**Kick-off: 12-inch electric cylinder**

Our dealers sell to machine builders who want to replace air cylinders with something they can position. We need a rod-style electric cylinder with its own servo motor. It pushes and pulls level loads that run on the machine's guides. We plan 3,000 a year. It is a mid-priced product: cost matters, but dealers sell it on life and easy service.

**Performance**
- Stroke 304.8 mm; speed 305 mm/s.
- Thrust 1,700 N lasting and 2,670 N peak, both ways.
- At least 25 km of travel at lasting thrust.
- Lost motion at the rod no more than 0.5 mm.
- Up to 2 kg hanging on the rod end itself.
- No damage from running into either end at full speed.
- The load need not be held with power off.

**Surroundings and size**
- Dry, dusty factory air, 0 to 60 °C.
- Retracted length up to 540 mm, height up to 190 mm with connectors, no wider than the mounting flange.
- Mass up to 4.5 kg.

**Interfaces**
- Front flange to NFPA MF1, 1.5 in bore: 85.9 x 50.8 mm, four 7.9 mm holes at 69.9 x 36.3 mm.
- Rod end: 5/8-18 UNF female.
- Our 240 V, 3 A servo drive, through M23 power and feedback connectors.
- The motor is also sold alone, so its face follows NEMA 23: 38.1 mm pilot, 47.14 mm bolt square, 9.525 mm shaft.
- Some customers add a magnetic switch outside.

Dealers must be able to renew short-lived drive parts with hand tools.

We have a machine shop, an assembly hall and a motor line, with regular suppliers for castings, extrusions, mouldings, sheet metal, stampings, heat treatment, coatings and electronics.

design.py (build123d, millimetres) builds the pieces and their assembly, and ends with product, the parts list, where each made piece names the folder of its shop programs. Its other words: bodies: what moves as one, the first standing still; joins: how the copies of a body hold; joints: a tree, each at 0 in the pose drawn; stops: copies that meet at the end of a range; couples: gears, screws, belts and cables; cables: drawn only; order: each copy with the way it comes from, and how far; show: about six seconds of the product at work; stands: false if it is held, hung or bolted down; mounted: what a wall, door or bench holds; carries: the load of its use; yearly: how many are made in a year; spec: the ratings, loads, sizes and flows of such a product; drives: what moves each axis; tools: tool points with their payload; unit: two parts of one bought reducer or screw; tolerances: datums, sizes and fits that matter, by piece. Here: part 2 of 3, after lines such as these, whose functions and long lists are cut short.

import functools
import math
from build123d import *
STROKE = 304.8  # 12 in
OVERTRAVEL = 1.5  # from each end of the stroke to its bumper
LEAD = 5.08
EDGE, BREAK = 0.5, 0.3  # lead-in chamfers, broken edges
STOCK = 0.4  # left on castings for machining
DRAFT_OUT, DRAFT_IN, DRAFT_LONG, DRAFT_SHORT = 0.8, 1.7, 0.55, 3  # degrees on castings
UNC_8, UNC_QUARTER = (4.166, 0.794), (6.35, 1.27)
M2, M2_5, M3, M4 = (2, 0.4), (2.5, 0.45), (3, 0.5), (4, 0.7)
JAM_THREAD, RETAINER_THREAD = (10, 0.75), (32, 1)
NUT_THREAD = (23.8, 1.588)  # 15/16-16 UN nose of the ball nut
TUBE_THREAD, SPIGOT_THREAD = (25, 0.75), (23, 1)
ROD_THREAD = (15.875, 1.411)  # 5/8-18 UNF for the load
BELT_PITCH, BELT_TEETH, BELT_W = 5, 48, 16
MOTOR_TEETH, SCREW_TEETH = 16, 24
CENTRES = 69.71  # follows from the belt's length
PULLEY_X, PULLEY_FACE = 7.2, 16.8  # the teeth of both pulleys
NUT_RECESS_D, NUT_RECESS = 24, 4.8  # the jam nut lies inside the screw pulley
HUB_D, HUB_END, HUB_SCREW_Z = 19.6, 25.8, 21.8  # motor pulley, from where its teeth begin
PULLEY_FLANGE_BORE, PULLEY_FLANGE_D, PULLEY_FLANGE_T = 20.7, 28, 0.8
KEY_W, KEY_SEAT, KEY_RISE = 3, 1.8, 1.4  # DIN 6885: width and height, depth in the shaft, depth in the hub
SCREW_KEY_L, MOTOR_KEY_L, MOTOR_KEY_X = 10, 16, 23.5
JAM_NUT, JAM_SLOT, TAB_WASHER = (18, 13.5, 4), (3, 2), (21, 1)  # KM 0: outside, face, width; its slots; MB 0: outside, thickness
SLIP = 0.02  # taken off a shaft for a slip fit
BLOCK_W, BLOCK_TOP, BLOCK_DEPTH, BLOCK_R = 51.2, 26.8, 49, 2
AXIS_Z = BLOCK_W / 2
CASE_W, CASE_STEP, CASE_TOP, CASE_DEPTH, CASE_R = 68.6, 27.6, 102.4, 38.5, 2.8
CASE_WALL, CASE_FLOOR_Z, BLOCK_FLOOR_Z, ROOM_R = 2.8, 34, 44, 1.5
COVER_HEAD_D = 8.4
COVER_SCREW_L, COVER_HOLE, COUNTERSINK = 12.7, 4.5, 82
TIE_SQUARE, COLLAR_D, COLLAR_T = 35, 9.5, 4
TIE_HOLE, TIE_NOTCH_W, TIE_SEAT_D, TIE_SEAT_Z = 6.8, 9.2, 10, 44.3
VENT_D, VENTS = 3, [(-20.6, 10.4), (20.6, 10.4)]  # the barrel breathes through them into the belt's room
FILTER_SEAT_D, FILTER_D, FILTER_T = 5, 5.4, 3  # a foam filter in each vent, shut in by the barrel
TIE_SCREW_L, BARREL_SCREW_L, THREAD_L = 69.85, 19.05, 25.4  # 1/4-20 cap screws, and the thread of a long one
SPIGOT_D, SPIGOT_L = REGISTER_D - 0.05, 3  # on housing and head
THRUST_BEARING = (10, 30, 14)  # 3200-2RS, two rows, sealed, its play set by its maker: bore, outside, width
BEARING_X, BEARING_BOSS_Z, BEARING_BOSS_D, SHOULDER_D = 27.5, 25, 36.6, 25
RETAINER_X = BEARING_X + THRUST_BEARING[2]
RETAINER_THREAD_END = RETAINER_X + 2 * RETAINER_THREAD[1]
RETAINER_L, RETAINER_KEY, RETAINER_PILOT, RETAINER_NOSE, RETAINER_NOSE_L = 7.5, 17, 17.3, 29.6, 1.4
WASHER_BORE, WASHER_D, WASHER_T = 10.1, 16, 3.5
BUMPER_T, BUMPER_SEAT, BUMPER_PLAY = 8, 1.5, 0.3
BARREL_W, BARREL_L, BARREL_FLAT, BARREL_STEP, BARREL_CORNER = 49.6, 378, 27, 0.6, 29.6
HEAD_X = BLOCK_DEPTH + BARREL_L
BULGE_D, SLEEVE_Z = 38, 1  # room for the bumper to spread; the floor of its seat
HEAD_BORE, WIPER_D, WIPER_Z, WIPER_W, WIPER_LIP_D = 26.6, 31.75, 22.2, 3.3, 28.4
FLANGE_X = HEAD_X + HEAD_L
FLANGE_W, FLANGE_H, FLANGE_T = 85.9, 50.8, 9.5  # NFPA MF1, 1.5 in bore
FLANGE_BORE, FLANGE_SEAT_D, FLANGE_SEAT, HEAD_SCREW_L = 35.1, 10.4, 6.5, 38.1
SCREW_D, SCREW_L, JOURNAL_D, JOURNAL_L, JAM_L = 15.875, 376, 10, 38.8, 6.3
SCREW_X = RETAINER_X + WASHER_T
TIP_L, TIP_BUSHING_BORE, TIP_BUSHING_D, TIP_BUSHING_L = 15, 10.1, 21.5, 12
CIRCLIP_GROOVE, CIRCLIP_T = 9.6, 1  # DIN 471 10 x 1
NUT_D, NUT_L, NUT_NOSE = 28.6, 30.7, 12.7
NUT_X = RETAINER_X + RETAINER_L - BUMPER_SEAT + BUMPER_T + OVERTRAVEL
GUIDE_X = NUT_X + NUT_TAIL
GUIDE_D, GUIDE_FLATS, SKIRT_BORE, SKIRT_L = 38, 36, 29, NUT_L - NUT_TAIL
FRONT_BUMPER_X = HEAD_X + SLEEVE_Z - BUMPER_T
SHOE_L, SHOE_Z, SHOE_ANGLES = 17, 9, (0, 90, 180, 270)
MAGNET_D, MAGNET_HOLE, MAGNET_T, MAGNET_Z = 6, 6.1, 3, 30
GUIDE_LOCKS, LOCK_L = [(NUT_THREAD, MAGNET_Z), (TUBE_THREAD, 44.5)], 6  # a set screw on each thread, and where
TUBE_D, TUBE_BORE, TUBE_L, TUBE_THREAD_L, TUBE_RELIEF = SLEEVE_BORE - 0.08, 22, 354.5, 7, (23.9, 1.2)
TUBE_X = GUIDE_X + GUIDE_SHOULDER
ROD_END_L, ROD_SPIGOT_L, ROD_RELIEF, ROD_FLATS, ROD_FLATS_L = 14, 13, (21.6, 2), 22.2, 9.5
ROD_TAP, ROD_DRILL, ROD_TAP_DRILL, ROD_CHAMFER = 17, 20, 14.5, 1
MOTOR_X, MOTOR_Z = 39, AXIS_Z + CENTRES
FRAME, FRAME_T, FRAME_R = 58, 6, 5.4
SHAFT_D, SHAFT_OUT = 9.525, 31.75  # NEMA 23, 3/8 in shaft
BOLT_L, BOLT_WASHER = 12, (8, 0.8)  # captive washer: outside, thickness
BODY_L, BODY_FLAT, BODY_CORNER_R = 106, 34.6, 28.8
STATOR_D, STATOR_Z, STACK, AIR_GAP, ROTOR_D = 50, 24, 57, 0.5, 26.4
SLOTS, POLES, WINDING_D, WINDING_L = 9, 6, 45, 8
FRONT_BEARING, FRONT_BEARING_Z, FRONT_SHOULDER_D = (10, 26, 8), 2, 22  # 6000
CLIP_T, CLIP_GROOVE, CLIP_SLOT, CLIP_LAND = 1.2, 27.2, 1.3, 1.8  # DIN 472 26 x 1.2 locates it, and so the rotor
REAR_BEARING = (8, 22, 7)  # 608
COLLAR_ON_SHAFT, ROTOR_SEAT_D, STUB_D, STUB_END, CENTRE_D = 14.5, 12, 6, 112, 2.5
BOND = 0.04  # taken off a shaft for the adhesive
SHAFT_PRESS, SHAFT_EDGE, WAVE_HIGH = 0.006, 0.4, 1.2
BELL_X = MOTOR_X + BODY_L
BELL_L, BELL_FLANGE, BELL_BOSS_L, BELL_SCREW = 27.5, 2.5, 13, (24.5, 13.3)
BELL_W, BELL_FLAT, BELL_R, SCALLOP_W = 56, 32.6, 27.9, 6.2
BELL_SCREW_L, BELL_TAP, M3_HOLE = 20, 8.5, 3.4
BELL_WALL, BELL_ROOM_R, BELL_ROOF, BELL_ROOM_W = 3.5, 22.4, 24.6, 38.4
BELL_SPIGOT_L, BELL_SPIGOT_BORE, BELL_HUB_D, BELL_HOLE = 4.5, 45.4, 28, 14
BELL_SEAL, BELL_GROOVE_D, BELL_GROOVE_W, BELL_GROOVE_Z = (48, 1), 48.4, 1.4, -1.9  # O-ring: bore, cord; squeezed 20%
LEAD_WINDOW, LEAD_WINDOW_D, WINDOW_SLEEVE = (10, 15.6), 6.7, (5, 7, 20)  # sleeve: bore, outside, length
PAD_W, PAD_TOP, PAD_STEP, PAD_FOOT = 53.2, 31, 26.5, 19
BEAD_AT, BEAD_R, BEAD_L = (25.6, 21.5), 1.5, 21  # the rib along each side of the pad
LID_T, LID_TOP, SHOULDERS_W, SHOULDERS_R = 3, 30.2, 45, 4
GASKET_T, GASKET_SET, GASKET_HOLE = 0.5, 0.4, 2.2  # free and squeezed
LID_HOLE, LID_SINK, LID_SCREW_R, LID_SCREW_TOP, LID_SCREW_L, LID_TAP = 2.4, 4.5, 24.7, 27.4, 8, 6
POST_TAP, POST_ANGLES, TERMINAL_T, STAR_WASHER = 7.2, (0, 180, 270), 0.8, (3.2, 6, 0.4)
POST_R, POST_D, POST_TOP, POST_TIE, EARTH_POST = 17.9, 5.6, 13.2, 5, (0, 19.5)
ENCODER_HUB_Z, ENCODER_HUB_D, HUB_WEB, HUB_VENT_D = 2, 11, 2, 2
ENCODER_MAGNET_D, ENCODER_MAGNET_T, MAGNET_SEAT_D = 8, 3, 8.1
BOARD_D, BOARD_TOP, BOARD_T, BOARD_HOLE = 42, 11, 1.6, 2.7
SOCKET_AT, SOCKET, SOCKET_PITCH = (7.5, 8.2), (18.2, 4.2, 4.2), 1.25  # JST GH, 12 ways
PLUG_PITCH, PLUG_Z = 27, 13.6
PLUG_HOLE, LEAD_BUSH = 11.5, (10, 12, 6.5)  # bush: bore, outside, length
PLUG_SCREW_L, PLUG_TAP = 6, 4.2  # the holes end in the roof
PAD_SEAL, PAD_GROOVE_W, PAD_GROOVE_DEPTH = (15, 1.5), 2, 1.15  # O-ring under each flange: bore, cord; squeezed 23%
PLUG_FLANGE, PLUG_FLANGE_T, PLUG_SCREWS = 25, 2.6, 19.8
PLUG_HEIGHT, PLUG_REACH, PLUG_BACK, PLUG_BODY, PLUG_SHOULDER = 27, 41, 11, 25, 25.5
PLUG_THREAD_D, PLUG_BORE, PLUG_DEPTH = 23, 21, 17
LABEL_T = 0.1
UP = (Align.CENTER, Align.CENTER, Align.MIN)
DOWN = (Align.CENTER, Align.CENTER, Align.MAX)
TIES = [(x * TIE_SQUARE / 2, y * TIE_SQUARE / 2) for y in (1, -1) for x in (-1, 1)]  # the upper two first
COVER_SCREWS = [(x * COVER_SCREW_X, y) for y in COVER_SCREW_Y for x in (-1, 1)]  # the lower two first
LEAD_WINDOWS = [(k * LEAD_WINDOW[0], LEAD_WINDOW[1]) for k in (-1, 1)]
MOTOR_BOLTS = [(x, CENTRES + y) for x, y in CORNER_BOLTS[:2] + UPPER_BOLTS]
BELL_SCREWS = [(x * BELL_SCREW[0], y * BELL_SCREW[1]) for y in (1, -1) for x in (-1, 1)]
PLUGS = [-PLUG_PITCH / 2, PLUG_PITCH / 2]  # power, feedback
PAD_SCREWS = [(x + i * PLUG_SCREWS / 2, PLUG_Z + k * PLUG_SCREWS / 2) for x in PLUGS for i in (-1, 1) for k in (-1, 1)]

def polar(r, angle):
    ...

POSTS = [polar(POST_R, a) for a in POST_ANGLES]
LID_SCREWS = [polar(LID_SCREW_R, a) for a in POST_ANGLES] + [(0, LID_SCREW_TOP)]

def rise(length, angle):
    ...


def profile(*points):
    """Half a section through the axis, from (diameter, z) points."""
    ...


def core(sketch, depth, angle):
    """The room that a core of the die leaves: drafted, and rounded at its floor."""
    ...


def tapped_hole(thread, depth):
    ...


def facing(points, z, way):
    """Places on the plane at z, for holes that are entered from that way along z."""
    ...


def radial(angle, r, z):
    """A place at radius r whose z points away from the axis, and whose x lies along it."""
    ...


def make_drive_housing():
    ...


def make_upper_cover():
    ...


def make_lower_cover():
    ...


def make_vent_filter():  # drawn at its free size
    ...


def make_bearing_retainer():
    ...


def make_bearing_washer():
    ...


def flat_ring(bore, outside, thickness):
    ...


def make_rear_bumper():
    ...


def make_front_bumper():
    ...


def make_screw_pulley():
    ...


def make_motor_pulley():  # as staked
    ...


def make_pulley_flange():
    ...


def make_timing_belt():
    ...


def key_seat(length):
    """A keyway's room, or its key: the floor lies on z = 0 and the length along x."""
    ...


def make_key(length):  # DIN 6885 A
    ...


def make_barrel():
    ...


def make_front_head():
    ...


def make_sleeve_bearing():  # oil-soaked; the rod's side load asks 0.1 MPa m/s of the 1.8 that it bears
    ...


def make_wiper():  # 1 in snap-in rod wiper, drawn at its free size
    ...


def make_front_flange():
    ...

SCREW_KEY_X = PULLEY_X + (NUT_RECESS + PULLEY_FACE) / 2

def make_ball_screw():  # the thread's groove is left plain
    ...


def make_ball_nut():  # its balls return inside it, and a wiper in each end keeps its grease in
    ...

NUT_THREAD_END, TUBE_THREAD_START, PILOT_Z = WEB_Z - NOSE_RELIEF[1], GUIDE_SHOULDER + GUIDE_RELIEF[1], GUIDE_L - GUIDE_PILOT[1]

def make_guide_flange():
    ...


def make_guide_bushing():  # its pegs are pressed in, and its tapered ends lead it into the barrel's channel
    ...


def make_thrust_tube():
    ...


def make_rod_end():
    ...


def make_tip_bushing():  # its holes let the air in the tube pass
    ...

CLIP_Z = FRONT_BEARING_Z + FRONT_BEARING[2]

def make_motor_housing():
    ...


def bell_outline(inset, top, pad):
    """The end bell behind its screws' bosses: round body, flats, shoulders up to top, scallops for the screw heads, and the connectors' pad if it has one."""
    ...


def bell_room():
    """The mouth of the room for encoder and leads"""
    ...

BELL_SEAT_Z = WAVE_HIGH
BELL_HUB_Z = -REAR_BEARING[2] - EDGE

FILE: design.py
@functools.cache
def bell_casting():
    start, top, seat = Plane.XY.offset(-STOCK), PAD_TOP + 2 * STOCK, REAR_BEARING[1] - 2 * STOCK
    end = BELL_L + STOCK
    with BuildPart() as bead:
        Cone(BEAD_R, BEAD_R - rise(BEAD_L + STOCK, 1), BEAD_L + STOCK, align=UP)
        fillet(bead.edges().sort_by(Axis.Z)[-1], BEAD_R / 2)
    with BuildPart() as casting:
        extrude(start * bell_outline(0, PAD_TOP - 2, pad=True), amount=end + STOCK, taper=1)
        with Locations(*[(k * BEAD_AT[0], BEAD_AT[1], -STOCK) for k in (-1, 1)]):
            add(bead.part)
        with BuildSketch(start):
            RectangleRounded(BELL_W, BELL_FLAT, 1.6)
        extrude(amount=BELL_FLANGE + STOCK, taper=1)
        with BuildSketch(start):
            RectangleRounded(BELL_W - 0.6, BELL_FLAT + 0.1, 3)
        extrude(amount=BELL_BOSS_L + STOCK, taper=1)
        with BuildSketch(start):
            with Locations((0, (top + PAD_STEP) / 2)):
                RectangleRounded(PAD_W, top - PAD_STEP, 0.8)
        extrude(amount=end + STOCK, taper=1)
        add(core(Plane.XY.offset(end) * bell_room(), BELL_WALL - end, DRAFT_IN + 0.3), mode=Mode.SUBTRACT)
        with BuildSketch(Plane.XY.offset(BELL_WALL)):  # posts for the board and the earth screw, tied to the wall
            for angle in POST_ANGLES:
                with Locations(polar(POST_R + POST_TIE / 2, angle)):
                    SlotCenterToCenter(POST_TIE, POST_D + 1, rotation=angle)
            with Locations((EARTH_POST[0], EARTH_POST[1] + POST_TIE / 2)):
                SlotCenterToCenter(POST_TIE, POST_D + 2, rotation=90)
        extrude(amount=POST_TOP - BELL_WALL, taper=DRAFT_SHORT)
        revolve(profile((BELL_SPIGOT_BORE, -BELL_SPIGOT_L), (STATOR_D + 2 * STOCK, -BELL_SPIGOT_L), (STATOR_D + 2 * STOCK + 0.3, -STOCK), (BELL_SPIGOT_BORE - 0.5, -STOCK)), Axis.Z)
        revolve(profile((0, BELL_HUB_Z), (BELL_HUB_D, BELL_HUB_Z), (BELL_HUB_D + 0.7, -STOCK), (0, -STOCK)), Axis.Z)
        revolve(profile((0, BELL_HUB_Z), (seat, BELL_HUB_Z), (seat - 0.9, BELL_SEAT_Z - STOCK), (BELL_HOLE, BELL_SEAT_Z - STOCK), (BELL_HOLE - 0.4, BELL_WALL), (0, BELL_WALL)), Axis.Z, mode=Mode.SUBTRACT)
        with Locations(*facing(LEAD_WINDOWS, -STOCK, 1)):
            Cone(LEAD_WINDOW_D / 2, LEAD_WINDOW_D / 2 - rise(BELL_WALL + STOCK, DRAFT_SHORT), BELL_WALL + STOCK, align=UP, mode=Mode.SUBTRACT)
    return casting.part


def on_pad(x, z):
    return Location(Plane((x, PAD_TOP, z), x_dir=(0, 0, 1), z_dir=(0, 1, 0)))


def make_end_bell():
    spigot, seat = STATOR_D - SLIP, REAR_BEARING[1]
    with BuildPart() as bell:
        add(bell_casting())
        revolve(profile((spigot - 2 * EDGE, -BELL_SPIGOT_L), (2 * FRAME, -BELL_SPIGOT_L), (2 * FRAME, 0), (spigot, 0), (spigot, EDGE - BELL_SPIGOT_L)), Axis.Z, mode=Mode.SUBTRACT)
        revolve(profile((0, BELL_HUB_Z), (seat + 2 * EDGE, BELL_HUB_Z), (seat, BELL_HUB_Z + EDGE), (seat, BELL_SEAT_Z), (0, BELL_SEAT_Z)), Axis.Z, mode=Mode.SUBTRACT)
        with Locations((0, 0, BELL_GROOVE_Z - BELL_GROOVE_W / 2)):
            add(flat_ring(BELL_GROOVE_D, STATOR_D, BELL_GROOVE_W), mode=Mode.SUBTRACT)
        with Locations((0, 0, BELL_L)):  # the gasket's face
            Box(2 * FRAME, 2 * FRAME, 2 * STOCK, align=UP, mode=Mode.SUBTRACT)
        with Locations(on_pad(0, BELL_L / 2)):
            Box(2 * BELL_L, 2 * PAD_W, 2, align=UP, mode=Mode.SUBTRACT)
        with Locations(*[on_pad(x, PLUG_Z) for x in PLUGS]):
            Cylinder(PLUG_HOLE / 2, PAD_TOP - BELL_ROOF + 4, align=DOWN, mode=Mode.SUBTRACT)
            with Locations((0, 0, -PAD_GROOVE_DEPTH)):
                add(flat_ring(PAD_SEAL[0], PAD_SEAL[0] + 2 * PAD_GROOVE_W, PAD_GROOVE_DEPTH), mode=Mode.SUBTRACT)
        with Locations(*[on_pad(x, z) for x, z in PAD_SCREWS]):
            add(tapped_hole(M3, PLUG_TAP), mode=Mode.SUBTRACT)
        with Locations(*BELL_SCREWS):
            Cylinder(M3_HOLE / 2, BELL_BOSS_L, align=UP, mode=Mode.SUBTRACT)
        with Locations(*facing(LID_SCREWS, BELL_L, 1)):
            add(tapped_hole(M2, LID_TAP), mode=Mode.SUBTRACT)
        with Locations(*facing(POSTS, POST_TOP, 1)):
            add(tapped_hole(M2_5, POST_TAP), mode=Mode.SUBTRACT)
        with Locations(*facing([EARTH_POST], POST_TOP, 1)):
            add(tapped_hole(M3, POST_TAP), mode=Mode.SUBTRACT)
    return bell.part


def make_motor_lid():  # its countersinks are left bare, so that its screws earth it
    with BuildPart() as lid:
        extrude(bell_outline(rise(BELL_L, 1), LID_TOP, pad=False), amount=LID_T)
        with Locations(*facing(LID_SCREWS, LID_T, 1)):
            CounterSinkHole(LID_HOLE / 2, LID_SINK / 2, LID_T + 1, 90)
    return lid.part


def make_lid_gasket():  # drawn at its free thickness
    with BuildPart() as gasket:
        with BuildSketch():
            add(bell_outline(rise(BELL_L, 1), LID_TOP, pad=False))
            add(bell_room(), mode=Mode.SUBTRACT)
            with Locations(*LID_SCREWS):
                Circle(GASKET_HOLE / 2, mode=Mode.SUBTRACT)
        extrude(amount=GASKET_T)
    return gasket.part


def make_o_ring(bore, cord):
    with BuildPart() as ring:
        Torus((bore + cord) / 2, cord / 2)
    return ring.part


REAR_BEARING_Z = BODY_L - REAR_BEARING[2]
# (diameter, where it ends), from the pulley to the encoder
SHAFT_STEPS = [(SHAFT_D - SLIP, FRONT_BEARING_Z - 3.5), (FRONT_BEARING[0] + SHAFT_PRESS, FRONT_BEARING_Z + FRONT_BEARING[2]), (COLLAR_ON_SHAFT, STATOR_Z),
               (ROTOR_SEAT_D - 0.03, REAR_BEARING_Z), (REAR_BEARING[0] + SHAFT_PRESS, BODY_L + 1), (STUB_D - BOND, STUB_END)]


def shaft_contour(stock=()):
    """(diameter, z) along the shaft, with a lead-in at each step; stock: what each step keeps a side for grinding."""
    points, start = [], -SHAFT_OUT
    for k, (d, end) in enumerate(SHAFT_STEPS):
        rising, falling = k == 0 or d > SHAFT_STEPS[k - 1][0], k == len(SHAFT_STEPS) - 1 or d > SHAFT_STEPS[k + 1][0]
        left = stock[k] if stock else 0
        d, edge = d + 2 * left, SHAFT_EDGE + left
        if k == 1:  # the low step up to the front bearing is one cone
            points += [(d, start + SHAFT_EDGE)]
        else:
            points += [(d - 2 * edge, start), (d, start + edge)] if rising else [(d, start)]
        points += [(d, end - edge), (d - 2 * edge, end)] if falling else [(d, end)]
        start = end
    return points


def make_motor_shaft():
    with BuildPart() as shaft:
        revolve(profile((0, -SHAFT_OUT), *shaft_contour(), (CENTRE_D, STUB_END), (0, STUB_END - rise(CENTRE_D / 2, 60))), Axis.Z)
        with Locations(radial(90, SHAFT_D / 2 - KEY_SEAT, MOTOR_KEY_X - MOTOR_X)):
            add(key_seat(MOTOR_KEY_L), mode=Mode.SUBTRACT)
    return shaft.part


def stator_slots(liner):
    with BuildSketch() as slots:
        with PolarLocations(0, SLOTS):
            Polygon((14.4 + liner, -2.6 + liner), (21.4 - liner, -5.1 + liner), (21.4 - liner, 5.1 - liner), (14.4 + liner, 2.6 - liner), align=None)
    return slots.sketch


def make_stator_stack():
    with BuildPart() as stack:
        with BuildSketch():
            Circle(STATOR_D / 2 - 0.025)
            Circle(ROTOR_D / 2 + AIR_GAP, mode=Mode.SUBTRACT)
            add(stator_slots(0), mode=Mode.SUBTRACT)
            with PolarLocations(ROTOR_D / 2 + AIR_GAP, SLOTS):
                Rectangle(3, 1.6, mode=Mode.SUBTRACT)
        extrude(amount=STACK)
    return stack.part


def make_stator_windings():
    with BuildPart() as windings:
        extrude(stator_slots(0.2), amount=STACK)
        for z, way in ((0, -1), (STACK, 1)):
            revolve(profile((29, z), (WINDING_D, z), (WINDING_D, z + way * (WINDING_L - 2)), (WINDING_D - 3, z + way * WINDING_L),
                            (32, z + way * WINDING_L), (29, z + way * (WINDING_L - 2))), Axis.Z)
        with Locations((0, 0, -WINDING_L), (0, 0, STACK + WINDING_L)):
            with PolarLocations(WINDING_D / 2 - 4, SLOTS):
                Box(10, 0.8, WINDING_L, mode=Mode.SUBTRACT)  # between the coils
    return windings.part


def make_magnet_rotor():
    with BuildPart() as rotor:
        with BuildSketch():
            Circle(ROTOR_D / 2)
            Circle(ROTOR_SEAT_D / 2, mode=Mode.SUBTRACT)
            with PolarLocations(ROTOR_D / 2, POLES):
                Rectangle(5, 1.5, mode=Mode.SUBTRACT)  # between the magnets
        extrude(amount=STACK)
    return rotor.part


HUB_SEAT = STUB_END - BODY_L - ENCODER_HUB_Z
MAGNET_SEAT_Z = HUB_SEAT + HUB_WEB
HUB_L = MAGNET_SEAT_Z + ENCODER_MAGNET_T


def make_encoder_hub():  # aluminium keeps the steel shaft out of the magnet's field
    with BuildPart() as hub:
        revolve(profile((STUB_D + 2 * BREAK, 0), (ENCODER_HUB_D, 0), (ENCODER_HUB_D, HUB_L), (MAGNET_SEAT_D + 2 * BREAK, HUB_L), (MAGNET_SEAT_D, HUB_L - BREAK),
                        (MAGNET_SEAT_D, MAGNET_SEAT_Z), (HUB_VENT_D, MAGNET_SEAT_Z), (HUB_VENT_D, HUB_SEAT), (STUB_D, HUB_SEAT), (STUB_D, BREAK)), Axis.Z)
    return hub.part


def make_encoder_board():
    with BuildPart() as board:
        with BuildSketch():
            Circle(BOARD_D / 2)
            with Locations((0, BOARD_TOP)):
                Rectangle(BOARD_D, BOARD_D, align=(Align.CENTER, Align.MIN), mode=Mode.SUBTRACT)
            with Locations(*POSTS):
                Circle(BOARD_HOLE / 2, mode=Mode.SUBTRACT)
        extrude(amount=BOARD_T)
    return board.part


def make_harness_socket():  # its mouth faces +y
    width, depth, height = SOCKET
    with BuildPart() as socket:
        Box(width, depth, height, align=UP)
        with Locations((0, 0.8, 0.6)):
            Box(width - 2, depth, height - 1.2, align=UP, mode=Mode.SUBTRACT)
        with Locations((-5, 0.8, 0.6)):
            Box(1, depth, height, align=UP, mode=Mode.SUBTRACT)  # keyway
    return socket.part


def make_harness_plug():
    width, depth, height = SOCKET
    with BuildPart() as plug:
        with Locations((0, 1.8, 0.6)):
            Box(width - 1.96, depth + 2, height - 1.2, align=UP)
        with Locations((-5, 1.8, 0.6)):
            Box(0.9, depth + 2, height - 0.6, align=UP)  # key
    return plug.part


def make_lead_bush():  # keeps the leads off the edges of the pad's hole
    return flat_ring(*LEAD_BUSH)


def make_window_sleeve():  # leads the winding's leads past the rotor and through the end bell's wall
    return flat_ring(*WINDOW_SLEEVE)


def make_earth_terminal():  # crimp ring for M3
    with BuildPart() as terminal:
        with BuildSketch():
            Circle(2.8)
            Rectangle(6, 3, align=(Align.MAX, Align.CENTER))
            Circle(1.6, mode=Mode.SUBTRACT)
        extrude(amount=TERMINAL_T)
        with BuildSketch(Plane.YZ.offset(-4.5)):
            with Locations((0, 1.6)):
                Circle(1.6)
        extrude(amount=-4)
    return terminal.part


# ---------------------------------------------------------------- M23 connectors: z up from the flange, the mouth toward -x
def mouth_plane(depth):
    """Across the mouth, so deep inside it; its normal points inward."""
    return Plane((depth - PLUG_REACH, 0, PLUG_HEIGHT), x_dir=(0, 1, 0), z_dir=(1, 0, 0))


def make_connector_shell(plain_nose):
    shoulder = PLUG_REACH - PLUG_SHOULDER
    with BuildPart() as shell:
        with BuildSketch():
            RectangleRounded(PLUG_FLANGE, PLUG_FLANGE, 2.6)
        extrude(amount=PLUG_FLANGE_T)
        seam = [(21.5, 8.8), (20.5, 8.8), (20.5, 9.5), (23.4, 9.5)]
        revolve(profile((0, 0), (21.5, 0), *seam, (24.4, 10), (24.4, 19), (16, PLUG_HEIGHT), (0, PLUG_HEIGHT)), Axis.Z)  # neck and swivel
        with BuildSketch(mouth_plane(shoulder)):
            RectangleRounded(PLUG_BODY, PLUG_BODY, 8.5)
            with Locations((0, PLUG_BODY / 2 - 2)):
                RectangleRounded(11, 4.8, 1.5)  # rib along the top
            with GridLocations(PLUG_BODY + 1, 7, 2, 2):
                Circle(1, mode=Mode.SUBTRACT)  # flutes along the sides
        extrude(amount=PLUG_SHOULDER + PLUG_BACK - 1.5)
        with BuildSketch(mouth_plane(PLUG_REACH + PLUG_BACK - 1.5)):
            RectangleRounded(PLUG_BODY - 0.6, PLUG_BODY - 0.6, 8.2)
        extrude(amount=1.5, taper=40)
        with BuildSketch(Plane.XY.offset(10.5)):
            with Locations((PLUG_BACK - 4, 0)):
                RectangleRounded(9, 14, 2)  # back lid
        extrude(amount=PLUG_HEIGHT)
        nose = [(PLUG_THREAD_D - 1.2, 0), (PLUG_THREAD_D - 0.6, 0.4), (PLUG_THREAD_D - 0.6, plain_nose), (PLUG_THREAD_D, plain_nose + 0.3)]
        barrel = profile((PLUG_BORE, 0), *nose, (PLUG_THREAD_D, 11.5), (22, 11.5), (22, 13.2), (24.6, 13.2), (24.6, 14.4), (23.6, 14.4), (23.6, PLUG_DEPTH), (PLUG_BORE, PLUG_DEPTH))
        revolve(mouth_plane(0) * barrel, Axis((0, 0, PLUG_HEIGHT), (1, 0, 0)))
        with Locations(mouth_plane(0)):
            Cylinder(PLUG_BORE / 2, PLUG_DEPTH, align=UP, mode=Mode.SUBTRACT)
        with Locations(mouth_plane(PLUG_DEPTH - 3)):
            Cylinder(PLUG_BORE / 2 + 0.6, 2, align=UP, mode=Mode.SUBTRACT)  # holds the insert's collar
        with Locations((-19, 0, PLUG_HEIGHT + PLUG_BODY / 2)):
            Box(2.5, 5, 3, mode=Mode.SUBTRACT)  # latch window
        with GridLocations(PLUG_SCREWS, PLUG_SCREWS, 2, 2):
            Cylinder(1.6, PLUG_FLANGE_T, align=UP, mode=Mode.SUBTRACT)
            with Locations((0, 0, PLUG_FLANGE_T)):
                Cylinder(2.95, 2 * PLUG_HEIGHT, align=UP, mode=Mode.SUBTRACT)  # the driver's way to each screw
    return shell.part


POWER_PINS = [(*polar(5.6, a), 2) for a in (130, 180, 230)] + [(0, 0, 2)] + [(*polar(6.2, a), 1) for a in (-54, -18, 18, 54)]
FEEDBACK_PINS = [(*polar(6.6, 106 + k * 360 / 11), 1) for k in range(11)] + [(*polar(3.4, 90 + k * 72), 1) for k in range(5)] + [(0, 0, 1)]


def make_insulator(pins):
    with BuildPart() as insulator:
        with Locations(mouth_plane(0)):
            Cylinder(PLUG_BORE / 2, PLUG_DEPTH - 1, align=UP)
            with Locations((0, 0, PLUG_DEPTH - 3)):
                Cylinder(PLUG_BORE / 2 + 0.6, 2, align=UP)
            Cylinder(PLUG_BORE / 2 - 0.8, PLUG_DEPTH - 6, align=UP, mode=Mode.SUBTRACT)
            with Locations((0, PLUG_BORE / 2 - 1.2, 1)):
                Box(2, 1.4, PLUG_DEPTH - 6, align=UP)  # key
        with BuildSketch(mouth_plane(0)):
            for x, y, d in pins:
                with Locations((x, y)):
                    Circle(d / 2)
        extrude(amount=PLUG_DEPTH, mode=Mode.SUBTRACT)
    return insulator.part


def make_contacts(pins):
    with BuildPart() as contacts:
        with Locations(mouth_plane(PLUG_DEPTH - 1)):
            Cylinder(PLUG_BORE / 2, 1, align=UP)
        with BuildSketch(mouth_plane(3)):
            for x, y, d in pins:
                with Locations((x, y)):
                    Circle(d / 2)
        extrude(amount=PLUG_DEPTH - 4)
    return contacts.part


def make_connector_o_ring():
    with BuildPart() as o_ring:
        with Locations(mouth_plane(12.35)):
            Torus(11.6, 0.8)
    return o_ring.part


# ---------------------------------------------------------------- standard parts
def make_socket_screw(d, length, head_d, key):
    with BuildPart() as screw:
        tip, edge = 0.12 * d, 0.08 * d
        revolve(profile((0, -length), (d - 2 * tip, -length), (d, tip - length), (d, 0), (head_d, 0), (head_d, d - edge), (head_d - 2 * edge, d), (0, d)), Axis.Z)
        with BuildSketch(Plane.XY.offset(d)):
            RegularPolygon(key / 2, 6, major_radius=False)
        extrude(amount=-0.55 * d, mode=Mode.SUBTRACT)
    return screw.part


def cross_recess(size):
    with BuildPart() as recess:
        for turn in (0, 90):
            with BuildSketch(Plane.XZ.rotated((0, 0, turn))):
                Polygon((-size / 2, 0), (-size / 8, -size / 2), (size / 8, -size / 2), (size / 2, 0), align=None)
            extrude(amount=size / 10, both=True)
    return recess.part


def make_pan_screw(d, length, head_d, head_h):  # ISO 7045
    with BuildPart() as screw:
        Cylinder(head_d / 2, head_h, align=UP)
        fillet(screw.edges().sort_by(Axis.Z)[-1], 0.55 * head_h)
        revolve(profile((0, -length), (0.76 * d, -length), (d, 0.12 * d - length), (d, 0), (0, 0)), Axis.Z)
        with Locations((0, 0, head_h)):
            add(cross_recess(d), mode=Mode.SUBTRACT)
    return screw.part


def make_cover_screw():  # 8-32 flat head, ASME B18.6.3; the top of the head lies on z = 0
    d = UNC_8[0]
    cone = (COVER_HEAD_D - d) / 2 / math.tan(math.radians(COUNTERSINK / 2))
    with BuildPart() as screw:
        revolve(profile((0, -COVER_SCREW_L), (d - 1, -COVER_SCREW_L), (d, EDGE - COVER_SCREW_L), (d, -cone), (COVER_HEAD_D, 0), (0, 0)), Axis.Z)
        add(cross_recess(4.4), mode=Mode.SUBTRACT)
    return screw.part


def make_lid_screw():  # ISO 10642 M2; the top of the head lies on z = 0
    d, head = M2[0], 2.24 * M2[0]
    with BuildPart() as screw:
        revolve(profile((0, -LID_SCREW_L), (0.8 * d, -LID_SCREW_L), (d, 0.1 * d - LID_SCREW_L), (d, (d - head) / 2), (head, 0), (0, 0)), Axis.Z)
        with BuildSketch():
            RegularPolygon(1.3 / 2, 6, major_radius=False)
        extrude(amount=-0.88, mode=Mode.SUBTRACT)
    return screw.part


def make_set_screw(length):  # ISO 4026 M4
    with BuildPart() as screw:
        revolve(profile((0, -length), (3.1, -length), (M4[0], 0.48 - length), (M4[0], 0), (0, 0)), Axis.Z)
        with BuildSketch():
            RegularPolygon(1, 6, major_radius=False)
        extrude(amount=-0.39 * length, mode=Mode.SUBTRACT)
    return screw.part


def make_jam_nut():  # DIN 981 KM 0
    outside, face, width = JAM_NUT
    with BuildPart() as nut:
        revolve(profile((JAM_THREAD[0], 0), (face, 0), (outside, rise((outside - face) / 2, 30)), (outside, width - BREAK), (outside - 2 * BREAK, width), (JAM_THREAD[0], width)), Axis.Z)
        with PolarLocations(outside / 2, 4):
            Box(2 * JAM_SLOT[1], JAM_SLOT[0], width, align=UP, mode=Mode.SUBTRACT)
    return nut.part


def make_tab_washer():  # DIN 5406 MB 0; one tab is drawn as it is bent into the nut's slot, the others flat
    (outside, thickness), face, tab_w = TAB_WASHER, JAM_NUT[1], JAM_SLOT[0] - 0.2
    with BuildPart() as washer:
        with BuildSketch():
            Circle(face / 2)
            with PolarLocations(0, 8, start_angle=-50, angular_range=320):
                Rectangle(outside / 2, tab_w, align=(Align.MIN, Align.CENTER))
            Circle(outside / 2, mode=Mode.INTERSECT)
            Rectangle(tab_w, JAM_NUT[0] / 2 - 0.8, align=(Align.CENTER, Align.MAX))
            Circle(JAM_THREAD[0] / 2 + 0.05, mode=Mode.SUBTRACT)
            with Locations((0, JOURNAL_D / 2)):
                Rectangle(tab_w, 2 * (KEY_SEAT - 0.3))  # the tongue in the keyway
        extrude(amount=thickness)
        with Locations((0, 0.8 - JAM_NUT[0] / 2, thickness)):
            Box(tab_w, thickness, JAM_NUT[2] - 1, align=(Align.CENTER, Align.MIN, Align.MIN))
    return washer.part


def make_star_washer():  # DIN 6797 A, its teeth pressed flat
    bore, outside, thickness = STAR_WASHER
    with BuildPart() as washer:
        add(flat_ring(*STAR_WASHER))
        with PolarLocations(outside / 2, 6):
            Box((outside - bore) / 2, 1.1, thickness, align=UP, mode=Mode.SUBTRACT)
    return washer.part


def make_motor_bolt():  # M4 cap screw with a captive washer, whose underside lies on z = 0
    outside, thickness = BOLT_WASHER
    with BuildPart() as bolt:
        Cylinder(outside / 2, thickness, align=UP)
        with Locations((0, 0, thickness)):
            add(make_socket_screw(M4[0], BOLT_L, 7, 3))
    return bolt.part


def make_bearing_ring(size, inner, rows=1):  # sealed on both sides, and greased for life
    bore, outside, width = size
    section, path_r = (outside - bore) / 2, (outside + bore) / 4
    ball_r, race, land = 0.26 * section, bore + 0.64 * section, outside - 0.5 * section
    paths = [(0, 0, width * (k + 0.5) / rows) for k in range(rows)]
    with BuildPart() as ring:
        if inner:
            revolve(profile((bore, 0), (race, 0), (race, width), (bore, width)), Axis.Z)
            with Locations(*paths):
                Torus(path_r, ball_r + 0.01, mode=Mode.SUBTRACT)
        else:  # each row of balls is drawn as one ring
            revolve(profile((race + 0.1, 0.3), (land, 0.3), (land, 0), (outside - 0.6, 0), (outside, 0.3), (outside, width - 0.3), (outside - 0.6, width), (land, width),
                            (land, width - 0.3), (race + 0.1, width - 0.3)), Axis.Z)
            with Locations(*paths):
                Torus(path_r, ball_r)
    return ring.part


def make_wave_washer():  # for a 608 bearing; 2.4 high when free, and drawn at its working height
    wave = (WAVE_HIGH - 0.3) / 2
    rims = [Edge.make_spline([(*polar(r, a), wave + wave * math.cos(math.radians(3 * a))) for a in range(0, 360, 10)], periodic=True) for r in (8.9, 10.8)]
    with BuildPart() as washer:
        extrude(Face.make_surface_from_curves(*rims), amount=0.3, dir=(0, 0, 1))
    return washer.part


def make_circlip():  # DIN 471 10 x 1
    inner = CIRCLIP_GROOVE / 2
    with BuildPart() as ring:
        with BuildSketch():
            with Locations((0, 0.36)):
                Circle(inner + 1.44)
            with Locations((-2.7, -0.6 * inner), (2.7, -0.6 * inner)):
                Rectangle(3, 8, align=(Align.CENTER, Align.MAX))
            Circle(inner + 3.3, mode=Mode.INTERSECT)
            Circle(inner, mode=Mode.SUBTRACT)
            Rectangle(2.4, 12, align=(Align.CENTER, Align.MAX), mode=Mode.SUBTRACT)
            with Locations((-2.7, -6), (2.7, -6)):
                Circle(0.75, mode=Mode.SUBTRACT)
        extrude(amount=CIRCLIP_T)
    return ring.part


def make_bearing_circlip():  # DIN 472 26 x 1.2, as it lies in its groove
    outer, back, lug, eye, gap = CLIP_GROOVE / 2, 2.8, 4.7, 2, 5.3
    reach = outer - lug + eye
    turn = math.degrees(math.asin((gap / 2 + eye) / reach))
    with BuildPart() as ring:
        with BuildSketch():
            Circle(outer)
            with Locations((0, -0.2 * back)):
                Circle(outer - 0.8 * back, mode=Mode.SUBTRACT)
            for angle in (270 - turn, 270 + turn):
                with Locations(polar(reach + eye / 2, angle)):
                    RectangleRounded(lug + eye / 2, 2 * eye, 0.6, rotation=angle)
                with Locations(polar(reach, angle)):
                    Circle(eye / 2, mode=Mode.SUBTRACT)
            Circle(outer, mode=Mode.INTERSECT)
            Rectangle(gap, 2 * outer, align=(Align.CENTER, Align.MAX), mode=Mode.SUBTRACT)
        extrude(amount=CLIP_T)
    return ring.part


def make_magnet(d, thickness):
    with BuildPart() as magnet:
        Cylinder(d / 2, thickness, align=UP)
        chamfer(magnet.edges().filter_by(GeomType.CIRCLE), 0.17)
    return magnet.part


def make_label(length, width):
    with BuildPart() as label:
        with BuildSketch():
            RectangleRounded(length, width, 1.5)
        extrude(amount=LABEL_T)
    return label.part


# ---------------------------------------------------------------- places
def place(x, across=0, up=0, way=1):
    """At x along the cylinder, across and up from the screw's axis; the piece's z points forward, or back."""
    return Location(Plane((x, across, AXIS_Z + up), x_dir=(0, way, 0), z_dir=(way, 0, 0)))


def in_motor(z, across=0, up=0, way=1):
    return place(MOTOR_X + z, across, CENTRES + up, way)


def in_bell(z, across=0, up=0):
    return in_motor(BODY_L + z, across, up)


def on_drafted(angle, half_width, start, draft, z, aside=0):
    """On a drafted face that looks toward angle and stands half_width out at z = start."""
    return radial(angle, half_width - rise(z - start, draft), z) * Location((0, aside, 0), (0, draft, 0))


if __name__ == "__main__":
    guide, bell, board_top = place(GUIDE_X), in_bell(0), POST_TOP + BOARD_T
    power, feedback = [bell * on_pad(x, PLUG_Z) for x in PLUGS]
    motor_pulley_at, jam_x = place(PULLEY_X, 0, CENTRES), PULLEY_X + NUT_RECESS
    cover_screw, motor_bolt, collar = make_cover_screw(), make_motor_bolt(), flat_ring(6.5, COLLAR_D, COLLAR_T)
    tie_screw, barrel_screw, head_screw = [make_socket_screw(UNC_QUARTER[0], length, 9.5, 4.76) for length in (TIE_SCREW_L, BARREL_SCREW_L, HEAD_SCREW_L)]
    vent_filter, guide_lock, pad_seal = make_vent_filter(), make_set_screw(LOCK_L), make_o_ring(*PAD_SEAL)
    bearing_washer, pulley_flange, shoe = make_bearing_washer(), make_pulley_flange(), make_guide_bushing()
    lid_screw, lead_bush, window_sleeve = make_lid_screw(), make_lead_bush(), make_window_sleeve()
    bell_screw, plug_screw, board_screw = make_socket_screw(3, BELL_SCREW_L, 5.5, 2.5), make_pan_screw(3, PLUG_SCREW_L, 5.6, 2.4), make_pan_screw(2.5, 8, 5, 2.1)

    assembly = Compound(children=[
        place(0) * make_drive_housing(),  # Drive housing-1
        place(0) * make_upper_cover(),  # Upper cover-1
        place(0) * make_lower_cover(),  # Lower cover-1
        *[place(0, x, y, -1) * cover_screw for x, y in COVER_SCREWS],  # Cover screw
        *[place(0, x, y, -1) * collar for x, y in TIES[2:]],  # Tie collar
        *[place(-COLLAR_T, x, y, -1) * tie_screw for x, y in TIES[2:]],  # Tie screw
        *[place(TIE_SEAT_Z, x, y, -1) * barrel_screw for x, y in TIES[:2]],  # Barrel screw
        *[place(BLOCK_DEPTH - FILTER_T, x, y) * vent_filter for x, y in VENTS],  # Vent filter
        place(BEARING_X) * make_bearing_ring(THRUST_BEARING, False, 2),  # Thrust bearing outer ring-1
        place(BEARING_X) * make_bearing_ring(THRUST_BEARING, True, 2),  # Thrust bearing inner ring-1
        place(RETAINER_X) * make_bearing_retainer(),  # Bearing retainer-1
        place(RETAINER_X + RETAINER_L - BUMPER_SEAT) * make_rear_bumper(),  # Rear bumper-1
        place(BLOCK_DEPTH) * make_barrel(),  # Barrel-1
        place(HEAD_X) * make_front_head(),  # Front head-1
        place(HEAD_X + SLEEVE_Z) * make_sleeve_bearing(),  # Sleeve bearing-1

        place(HEAD_X + WIPER_Z) * make_wiper(),  # Wiper-1
        place(FRONT_BUMPER_X) * make_front_bumper(),  # Front bumper-1
        place(FLANGE_X) * make_front_flange(),  # Front flange-1
        *[place(FLANGE_X + FLANGE_T - FLANGE_SEAT, x, y) * head_screw for x, y in TIES],  # Head screw
        place(SCREW_X) * make_ball_screw(),  # Ball screw-1
        *[place(x) * bearing_washer for x in (RETAINER_X, BEARING_X - WASHER_T)],  # Bearing washer
        place(PULLEY_X) * Rotation(0, 0, 90) * make_screw_pulley(),  # Screw pulley-1
        place(0) * radial(90, JOURNAL_D / 2 - KEY_SEAT, SCREW_KEY_X) * make_key(SCREW_KEY_L),  # Screw key-1
        place(jam_x, way=-1) * make_tab_washer(),  # Tab washer-1
        place(jam_x - TAB_WASHER[1], way=-1) * make_jam_nut(),  # Jam nut-1
        place(SCREW_X + SCREW_L + 0.1) * make_tip_bushing(),  # Tip bushing-1
        place(SCREW_X + SCREW_L + TIP_BUSHING_L + 0.25) * make_circlip(),  # Circlip-1
        place(NUT_X) * make_ball_nut(),  # Ball nut-1
        guide * make_guide_flange(),  # Guide flange-1
        *[guide * radial(a, GUIDE_FLATS / 2, SHOE_Z) * shoe for a in SHOE_ANGLES],  # Guide bushing
        guide * radial(180, GUIDE_FLATS / 2 - MAGNET_T, MAGNET_Z) * make_magnet(MAGNET_D, MAGNET_T),  # Position magnet-1
        *[guide * radial(0, size[0] / 2 + LOCK_L, z) * guide_lock for size, z in GUIDE_LOCKS],  # Guide set screw
        place(TUBE_X) * make_thrust_tube(),  # Thrust tube-1
        place(TUBE_X + TUBE_L) * make_rod_end(),  # Rod end-1
        place(PULLEY_X + (PULLEY_FACE - BELT_W) / 2) * make_timing_belt(),  # Timing belt-1
        motor_pulley_at * Rotation(0, 0, 90) * make_motor_pulley(),  # Motor pulley-1
        *[motor_pulley_at * Location((0, 0, z)) * pulley_flange for z in (PULLEY_FACE, -PULLEY_FLANGE_T)],  # Pulley flange
        place(0, 0, CENTRES) * radial(90, SHAFT_D / 2 - KEY_SEAT, MOTOR_KEY_X) * make_key(MOTOR_KEY_L),  # Motor key-1
        motor_pulley_at * radial(90, SHAFT_D / 2 - KEY_SEAT + KEY_W + 4, HUB_SCREW_Z) * make_set_screw(4),  # Pulley set screw-1
        *[place(CASE_FLOOR_Z, x, y, -1) * motor_bolt for x, y in MOTOR_BOLTS],  # Motor bolt
        in_motor(0) * make_motor_housing(),  # Motor housing-1
        in_motor(STATOR_Z) * make_stator_stack(),  # Stator stack-1
        in_motor(STATOR_Z) * make_stator_windings(),  # Stator windings-1
        in_motor(STATOR_Z) * make_magnet_rotor(),  # Magnet rotor-1
        in_motor(0) * make_motor_shaft(),  # Motor shaft-1
        in_motor(FRONT_BEARING_Z) * make_bearing_ring(FRONT_BEARING, False),  # Front bearing outer ring-1
        in_motor(FRONT_BEARING_Z) * make_bearing_ring(FRONT_BEARING, True),  # Front bearing inner ring-1
        in_motor(CLIP_Z) * make_bearing_circlip(),  # Bearing circlip-1
        in_motor(REAR_BEARING_Z) * make_bearing_ring(REAR_BEARING, False),  # Rear bearing outer ring-1
        in_motor(REAR_BEARING_Z) * make_bearing_ring(REAR_BEARING, True),  # Rear bearing inner ring-1
        bell * make_wave_washer(),  # Wave washer-1
        bell * make_end_bell(),  # End bell-1
        in_bell(BELL_GROOVE_Z) * make_o_ring((BELL_SEAL[0] + BELL_GROOVE_D) / 2, BELL_SEAL[1]),  # Bell seal-1
        *[in_bell(BELL_BOSS_L, x, y) * bell_screw for x, y in BELL_SCREWS],  # Bell screw
        in_bell(ENCODER_HUB_Z) * make_encoder_hub(),  # Encoder hub-1
        in_bell(ENCODER_HUB_Z + MAGNET_SEAT_Z) * make_magnet(ENCODER_MAGNET_D, ENCODER_MAGNET_T),  # Encoder magnet-1
        in_bell(POST_TOP) * make_encoder_board(),  # Encoder board-1
        *[in_bell(board_top, x, y) * board_screw for x, y in POSTS],  # Board screw
        in_bell(board_top, *SOCKET_AT) * make_harness_socket(),  # Harness socket-1
        in_bell(board_top, *SOCKET_AT) * make_harness_plug(),  # Harness plug-1
        in_bell(POST_TOP, *EARTH_POST) * make_earth_terminal(),  # Earth terminal-1
        in_bell(POST_TOP + TERMINAL_T, *EARTH_POST) * make_star_washer(),  # Earth washer-1
        in_bell(POST_TOP + TERMINAL_T + STAR_WASHER[2], *EARTH_POST) * plug_screw,  # Earth screw-1
        in_bell(BELL_L) * make_lid_gasket(),  # Lid gasket-1
        in_bell(BELL_L + GASKET_SET) * make_motor_lid(),  # Motor lid-1
        *[in_bell(BELL_L + GASKET_SET + LID_T, x, y) * lid_screw for x, y in LID_SCREWS],  # Lid screw
        *[in_bell(BELL_WALL + EDGE - WINDOW_SLEEVE[2], x, y) * window_sleeve for x, y in LEAD_WINDOWS],  # Window sleeve
        *[at * Location((0, 0, -LEAD_BUSH[2])) * lead_bush for at in (power, feedback)],  # Lead bush
        *[at * Location((0, 0, -PAD_GROOVE_DEPTH / 2)) * pad_seal for at in (power, feedback)],  # Pad seal
        power * make_connector_shell(5.5),  # Power connector shell-1
        power * make_insulator(POWER_PINS),  # Power connector insert-1
        power * make_contacts(POWER_PINS),  # Power connector contacts-1
        power * make_connector_o_ring(),  # Power connector seal-1
        feedback * make_connector_shell(1),  # Feedback connector shell-1
        feedback * make_insulator(FEEDBACK_PINS),  # Feedback connector insert-1
        feedback * make_contacts(FEEDBACK_PINS),  # Feedback connector contacts-1
        feedback * make_connector_o_ring(),  # Feedback connector seal-1
        *[bell * on_pad(x, z) * Location((0, 0, PLUG_FLANGE_T)) * plug_screw for x, z in PAD_SCREWS],  # Connector screw
        place(0) * on_drafted(90, CASE_TOP, 0, DRAFT_OUT, 19.5, 3) * make_label(32, 49),  # Housing label-1
        in_motor(0) * on_drafted(90, FRAME / 2, -STOCK, DRAFT_LONG, 60) * make_label(52, 24),  # Motor top label-1
        in_motor(0) * on_drafted(180, FRAME / 2, -STOCK, DRAFT_LONG, 55.5) * make_label(55, 27),  # Motor side label-1
        place(BLOCK_DEPTH) * on_drafted(180, BARREL_W / 2, 0, 0, 20) * make_label(36, 12.5),  # Barrel label-1
    ])


# ---------------------------------------------------------------- product
def copies(name, count):
    return [f"{name}-{k + 1}" for k in range(count)]


def thread(size, male, z0, z1):
    return {"male": male, "d": size[0], "pitch": size[1], "from": [0, 0, z0], "to": [0, 0, z1]}


def made(name, material, finish, **more):
    return {name: {"folder": name.lower().replace(" ", "_"), "material": material, "finish": finish, **more}}


def bought(name, sold_as, material, finish, grams, **more):
    return {name: {"bought": sold_as, "material": material, "finish": finish, "grams": grams, **more}}


def connector(name, sold_as, colour):
    return {**bought(f"{name} connector shell", sold_as, "zinc", "nickel", 52), **bought(f"{name} connector insert", sold_as, "PA6-GF30 V0", f"{colour} plastic", 4),
            **bought(f"{name} connector contacts", sold_as, "brass", "gold", 5), **bought(f"{name} connector seal", sold_as, "rubber FKM", "black rubber", 0.3)}


def connector_parts(name):
    return [f"{name} connector {part}-1" for part in ("shell", "insert", "contacts", "seal")]


def lead(d, colour, *points):
    """A lead in the motor, through (x, y, z, direction) in the end bell's coordinates."""
    return {"d": d, "finish": f"{colour} plastic", "through": [["frame", [BELL_X + z, x, MOTOR_Z + y], [way[2], way[0], way[1]]] for x, y, z, way in points]}


def winding_lead(d, colour, side, dx, dy, z):
    """From the winding through a window of the end bell, and up to the connector on that side."""
    x, y, end = side * (LEAD_WINDOW[0] + dx), LEAD_WINDOW[1] + dy, STATOR_Z + STACK + WINDING_L - BODY_L
    top = side * (PLUG_PITCH / 2 + dx - 0.5)
    return lead(d, colour, (x, y, end, (0, 0, 1)), (x, y, BELL_WALL + 1, (0, 0, 1)), (top, BELL_ROOF - 1, z, (0, 1, 0)), (top, PAD_TOP, z, (0, 1, 0)))


def harness_core(k, colour):
    """From way k of the board's plug up to the feedback connector, where the cores lie in two rows."""
    x, y, z = SOCKET_AT[0] + (5.5 - k) * SOCKET_PITCH, SOCKET_AT[1] + 4.9, POST_TOP + BOARD_T + 2.1
    top, row = PLUGS[1] + (5 - k) * 0.6 - 0.5, PLUG_Z + 2.4 + 1.1 * (k % 2)
    return lead(0.8, colour, (x, y, z, (0, 1, 0)), (top, BELL_ROOF - 1, row, (0, 1, 0)), (top, PAD_TOP, row, (0, 1, 0)))


def h7_seat(face, d, z, register):
    """Tolerances of a casting: an H7 bore of d at z, square to the face that seats and true to the register."""
    return {"datums": [face, register["at"]], "features": [{**fit(d, z, "H7"), "ra": 1.6, "position": 0.04}, register]}


def fit(d, z, size):
    """The band of a round face of diameter d at z."""
    return {"at": [d / 2, 0, z], "size": size}


def step(names, way, travel):
    return {"put": [names] if isinstance(names, str) else names, "from": way, "travel": travel}


FRONT, REAR, TOP, BOTTOM, NEAR, FAR = [1, 0, 0], [-1, 0, 0], [0, 0, 1], [0, 0, -1], [0, -1, 0], [0, 1, 0]
EPOXY, ANODISED, MOTOR_PAINT = "#2a2a2d paint", "black anodised", "#2c2d31 paint"
BALL_SCREW = "ball screw and nut 15.875 x 5.08, right hand, internal return, with wipers, greased for life, ends machined, 3.6 kN"
THRUST_NAME = "sealed double-row angular contact ball bearing 3200-2RS, 10 x 30 x 14, 7.6 kN"
MOTOR_NAME = "frameless servo motor 50 x 57, 6 poles, 1.15 N m, 3.8 N m peak, 2.2 A, 240 V, 8000 rpm, with thermistor"
CORES = ["red", "black", "brown", "grey", "orange", "blue", "white", "green", "white", "purple", "white"]  # 5 V, 0 V, U, V, W, A, /A, B, /B, Z, /Z
HARNESS = "JST GH 12-way side-entry connector, keyed"

product = {
    "name": "Electric cylinder with ball screw and folded-back servo motor",
    "yearly": 3000,
    "pieces": {
        **made("Drive housing", "aluminium A380", EPOXY, threads=[thread(RETAINER_THREAD, False, RETAINER_THREAD_END, BLOCK_DEPTH + SPIGOT_L)]),
        **made("Upper cover", "aluminium 5052-H32", EPOXY),
        **made("Lower cover", "aluminium 5052-H32", EPOXY),
        **made("Barrel", "aluminium 6063-T6", ANODISED),
        **made("Front head", "aluminium A380", EPOXY),
        **made("Front flange", "aluminium 6061-T6", ANODISED),
        **made("Vent filter", "foam", "dark grey foam"),  # open cells
        **made("Bearing retainer", "free-cutting steel 11SMnPb30", "blackened steel", threads=[thread(RETAINER_THREAD, True, RETAINER_NOSE_L, RETAINER_L)]),
        **made("Bearing washer", "steel C45", "blackened steel"),
        **made("Rear bumper", "TPU", "#c8922a rubber"),  # 95 Shore A
        **made("Front bumper", "TPU", "#c8922a rubber"),  # 95 Shore A
        **made("Screw pulley", "aluminium 6061-T6", "aluminium"),
        **made("Motor pulley", "aluminium 6061-T6", "aluminium", set=True),
        **made("Pulley flange", "steel DC01", "zinc steel"),
        **made("Tip bushing", "acetal (POM)", "white plastic"),
        **made("Guide flange", "aluminium 6061-T6", "aluminium", threads=[thread(NUT_THREAD, False, SKIRT_L, NUT_THREAD_END), thread(TUBE_THREAD, False, TUBE_THREAD_START, PILOT_Z)]),
        **made("Guide bushing", "acetal (POM)", "white plastic"),
        **made("Thrust tube", "stainless steel 304", "polished stainless steel", threads=[thread(TUBE_THREAD, True, 0, TUBE_THREAD_L), thread(SPIGOT_THREAD, False, TUBE_L - ROD_SPIGOT_L, TUBE_L)]),
        **made("Rod end", "free-cutting steel 11SMnPb30", "zinc steel", threads=[thread(SPIGOT_THREAD, True, -ROD_SPIGOT_L, -ROD_RELIEF[1]), thread(ROD_THREAD, False, ROD_END_L - ROD_TAP, ROD_END_L)]),
        **made("Motor housing", "aluminium A380", MOTOR_PAINT),
        **made("End bell", "aluminium A380", MOTOR_PAINT),
        **made("Motor lid", "aluminium 5052-H32", MOTOR_PAINT),
        **made("Lid gasket", "silicone", "black rubber"),
        **made("Motor shaft", "alloy steel 42CrMo4", "bright steel"),
        **made("Encoder hub", "aluminium 6061-T6", "aluminium"),
        **made("Encoder board", "FR4", "green"),
        **bought("Ball screw", BALL_SCREW, "carbon steel", "bright steel", 512, threads=[thread((SCREW_D, LEAD), True, 0, SCREW_L), thread(JAM_THREAD, True, -JOURNAL_L, JAM_L - JOURNAL_L)]),
        **bought("Ball nut", BALL_SCREW, "bearing steel", "grey steel", 120, threads=[thread((SCREW_D, LEAD), False, 0, NUT_L + NUT_NOSE), thread(NUT_THREAD, True, NUT_L, NUT_L + NUT_NOSE)]),
        **bought("Thrust bearing outer ring", THRUST_NAME, "bearing steel", "bright steel", 36),
        **bought("Thrust bearing inner ring", THRUST_NAME, "bearing steel", "bright steel", 15),
        **bought("Sleeve bearing", "sintered bronze bush 1 x 1-1/8 x 3/4 in", "sintered bronze SINT-A50, oil-soaked", "bronze", 17),
        "Front bearing outer ring": {"bought": "BEARING 6000"},
        "Front bearing inner ring": {"bought": "BEARING 6000"},
        "Rear bearing outer ring": {"bought": "BEARING 608"},
        "Rear bearing inner ring": {"bought": "BEARING 608"},
        **bought("Wave washer", "wave spring washer for bearing 608, 21.6 x 17.8 x 0.3, 2.4 high when free, 30 N", "spring steel", "bright steel", 0.28, flexible=True),
        **bought("Stator stack", MOTOR_NAME, "laminated silicon steel", "steel", 385),
        **bought("Stator windings", MOTOR_NAME, "copper, potted", "copper", 190),
        **bought("Magnet rotor", MOTOR_NAME, "steel ring with neodymium magnets", "nickel", 175),
        **bought("Timing belt", "timing belt AT5, 16 wide, endless, 240 long, 48 teeth, polyurethane with steel cords", "rubber", "#d8d4c4 rubber", 13, flexible=True),
        **bought("Wiper", "polyurethane rod wiper 1 x 1-1/4 x 1/8 in, snap-in", "TPU", "black rubber", 1.2),
        **bought("Encoder magnet", "disc magnet 8 x 3, magnetised across its diameter, 1.05 T, 250 C", "samarium cobalt", "grey steel", 1.26),
        **bought("Bell seal", "O-ring 48 x 1, FKM 75", "rubber FKM", "black rubber", 0.22),
        **bought("Pad seal", "O-ring 15 x 1.5, FKM 75", "rubber FKM", "black rubber", 0.17),
        **bought("Harness socket", HARNESS, "PA6-GF30 V0", "#e8e0c8 plastic", 0.4),
        **bought("Harness plug", "JST GH 12-way plug, keyed", "PA6-GF30 V0", "white plastic", 0.3),
        **bought("Lead bush", "silicone cable grommet sleeve 10 x 12, cut 6.5 long", "silicone", "black rubber", 0.3),
        **bought("Window sleeve", "silicone cable grommet sleeve 5 x 7, cut 20 long", "silicone", "black rubber", 0.45),
        **bought("Earth terminal", "crimp ring terminal M3, 0.5-1.5 mm2", "tinned copper", "tin", 0.5),
        **connector("Power", "M23 right-angle swivel power receptacle, 8 pins, 630 V, 20 A", "#a8361a"),
        **connector("Feedback", "M23 right-angle swivel signal receptacle, 17 pins, 125 V, 7 A", "#a9b45c"),
        **bought("Screw key", "parallel key DIN6885 A 3 x 3 x 10, steel C45", "steel C45", "bright steel", 0.66),
        **bought("Motor key", "parallel key DIN6885 A 3 x 3 x 16, steel C45", "steel C45", "bright steel", 1.1),
        **bought("Circlip", "shaft circlip DIN 471 10 x 1, groove 9.6 x 1.1", "spring steel", "blackened spring steel", 0.43, flexible=True),
        **bought("Bearing circlip", "bore circlip DIN 472 26 x 1.2, groove 27.2 x 1.3", "spring steel", "blackened spring steel", 1.6, flexible=True),
        **bought("Cover screw", "flat head screw 8-32 x 1/2, cross recess", "steel", "zinc steel", 1.6, threads=[thread(UNC_8, True, -2.5, -COVER_SCREW_L)]),
        **bought("Tie screw", "socket cap screw 1/4-20 x 2-3/4", "alloy steel", "zinc steel", 18.5, threads=[thread(UNC_QUARTER, True, THREAD_L - TIE_SCREW_L, -TIE_SCREW_L)]),
        **bought("Tie collar", "round spacer 1/4 x 3/8 x 5/32 in", "steel", "zinc steel", 1.2),
        **bought("Barrel screw", "socket cap screw 1/4-20 x 3/4", "alloy steel", "zinc steel", 7, threads=[thread(UNC_QUARTER, True, 0, -BARREL_SCREW_L)]),
        **bought("Head screw", "socket cap screw 1/4-20 x 1-1/2", "alloy steel", "zinc steel", 11, threads=[thread(UNC_QUARTER, True, THREAD_L - HEAD_SCREW_L, -HEAD_SCREW_L)]),
        **bought("Motor bolt", "socket cap screw M4 x 12 with captive washer 8 x 0.8", "alloy steel", "blackened steel", 2.4, threads=[thread(M4, True, 0, BOLT_WASHER[1] - BOLT_L)]),
        **bought("Jam nut", "bearing nut DIN 981 KM 0, M10 x 0.75", "steel", "bright steel", 4, threads=[thread(JAM_THREAD, False, 0, JAM_NUT[2])]),
        **bought("Tab washer", "tab washer DIN 5406 MB 0", "steel", "bright steel", 1.3),
        **bought("Earth washer", "toothed lock washer DIN 6797 A 3.2", "spring steel", "zinc steel", 0.05),
        "Guide set screw": {"bought": "ISO4026 M4x6"},
        "Pulley set screw": {"bought": "ISO4026 M4x4"},
        "Position magnet": {"bought": "MAGNET 6x3"},
        "Bell screw": {"bought": "ISO4762 M3x20", "finish": "blackened steel"},
        "Connector screw": {"bought": "ISO7045 M3x6", "finish": "blackened steel"},
        "Earth screw": {"bought": "ISO7045 M3x6"},
        "Board screw": {"bought": "ISO7045 M2.5x8"},
        "Lid screw": {"bought": "ISO10642 M2x8"},
        **bought("Housing label", "self-adhesive polyester label 49 x 32", "PET", "white plastic", 0.2),
        **bought("Motor top label", "self-adhesive polyester label 52 x 24", "PET", "white plastic", 0.2),
        **bought("Motor side label", "self-adhesive polyester label 55 x 27", "PET", "white plastic", 0.2),
        **bought("Barrel label", "self-adhesive polyester label 36 x 12.5", "PET", "#2e2e32 plastic", 0.1),
    },
    "bodies": {
        "frame": ["Drive housing-1"],
        "rod": ["Ball nut-1", "Guide flange-1", *copies("Guide bushing", 4), "Position magnet-1", *copies("Guide set screw", 2), "Thrust tube-1", "Rod end-1"],
        "screw": ["Ball screw-1", "Thrust bearing inner ring-1", *copies("Bearing washer", 2), "Screw pulley-1", "Screw key-1", "Tab washer-1", "Jam nut-1", "Tip bushing-1", "Circlip-1"],
        "rotor": ["Motor shaft-1", "Magnet rotor-1", "Front bearing inner ring-1", "Rear bearing inner ring-1", "Motor pulley-1", "Motor key-1", "Pulley set screw-1",
                  *copies("Pulley flange", 2), "Encoder hub-1", "Encoder magnet-1"],
    },
    # Thread locker goes on the retainer, the tube's and the ball nut's threads, and every screw without a lock washer but the lid's, which earth it.
    "joins": [
        ["Sleeve bearing-1", "Front head-1", "press"], ["Front bumper-1", "Front head-1", "glue"], ["Rear bumper-1", "Bearing retainer-1", "glue"],
        ["Wiper-1", "Front head-1", "snap"], ["Position magnet-1", "Guide flange-1", "glue"],
        *[[shoe, "Guide flange-1", "press"] for shoe in copies("Guide bushing", 4)],
        *[["Motor pulley-1", flange, "stake"] for flange in copies("Pulley flange", 2)],
        ["Rod end-1", "Thrust tube-1", "glue"], ["Circlip-1", "Ball screw-1", "snap"], ["Bearing circlip-1", "Motor housing-1", "snap"],
        ["Stator stack-1", "Motor housing-1", "glue"], ["Magnet rotor-1", "Motor shaft-1", "glue"],
        ["Front bearing inner ring-1", "Motor shaft-1", "press"], ["Rear bearing inner ring-1", "Motor shaft-1", "press"],
        ["Encoder magnet-1", "Encoder hub-1", "glue"], ["Encoder hub-1", "Motor shaft-1", "glue"],
        *[[bush, "End bell-1", "press"] for bush in copies("Lead bush", 2) + copies("Window sleeve", 2)],
        ["Harness socket-1", "Encoder board-1", "solder"], ["Harness plug-1", "Harness socket-1", "press"],  # the plug is held by its latch
        ["Housing label-1", "Drive housing-1", "glue"], ["Motor top label-1", "Motor housing-1", "glue"],
        ["Motor side label-1", "Motor housing-1", "glue"], ["Barrel label-1", "Barrel-1", "glue"],
    ],
    "joints": [
        {"name": "stroke", "type": "slide", "on": "frame", "moves": "rod", "at": [HEAD_X, 0, AXIS_Z], "axis": FRONT, "range": [-OVERTRAVEL, STROKE + OVERTRAVEL]},
        {"name": "screw", "type": "hinge", "on": "frame", "moves": "screw", "at": [BEARING_X + THRUST_BEARING[2] / 2, 0, AXIS_Z], "axis": FRONT},
        {"name": "motor", "type": "hinge", "on": "frame", "moves": "rotor", "at": [MOTOR_X + STATOR_Z, 0, MOTOR_Z], "axis": FRONT},
    ],
    "stops": [
        {"joint": "stroke", "at": -OVERTRAVEL, "between": ["Ball nut-1", "Rear bumper-1"]},
        {"joint": "stroke", "at": STROKE + OVERTRAVEL, "between": ["Guide flange-1", "Front bumper-1"]},
    ],
    "couples": [
        {"follows": "screw", "drive": "stroke", "ratio": -360 / LEAD, "between": ["Ball screw-1", "Ball nut-1"], "unit": True},
        {"follows": "motor", "drive": "screw", "ratio": SCREW_TEETH / MOTOR_TEETH, "between": ["Motor pulley-1", "Screw pulley-1"], "belt": "Timing belt-1"},
    ],
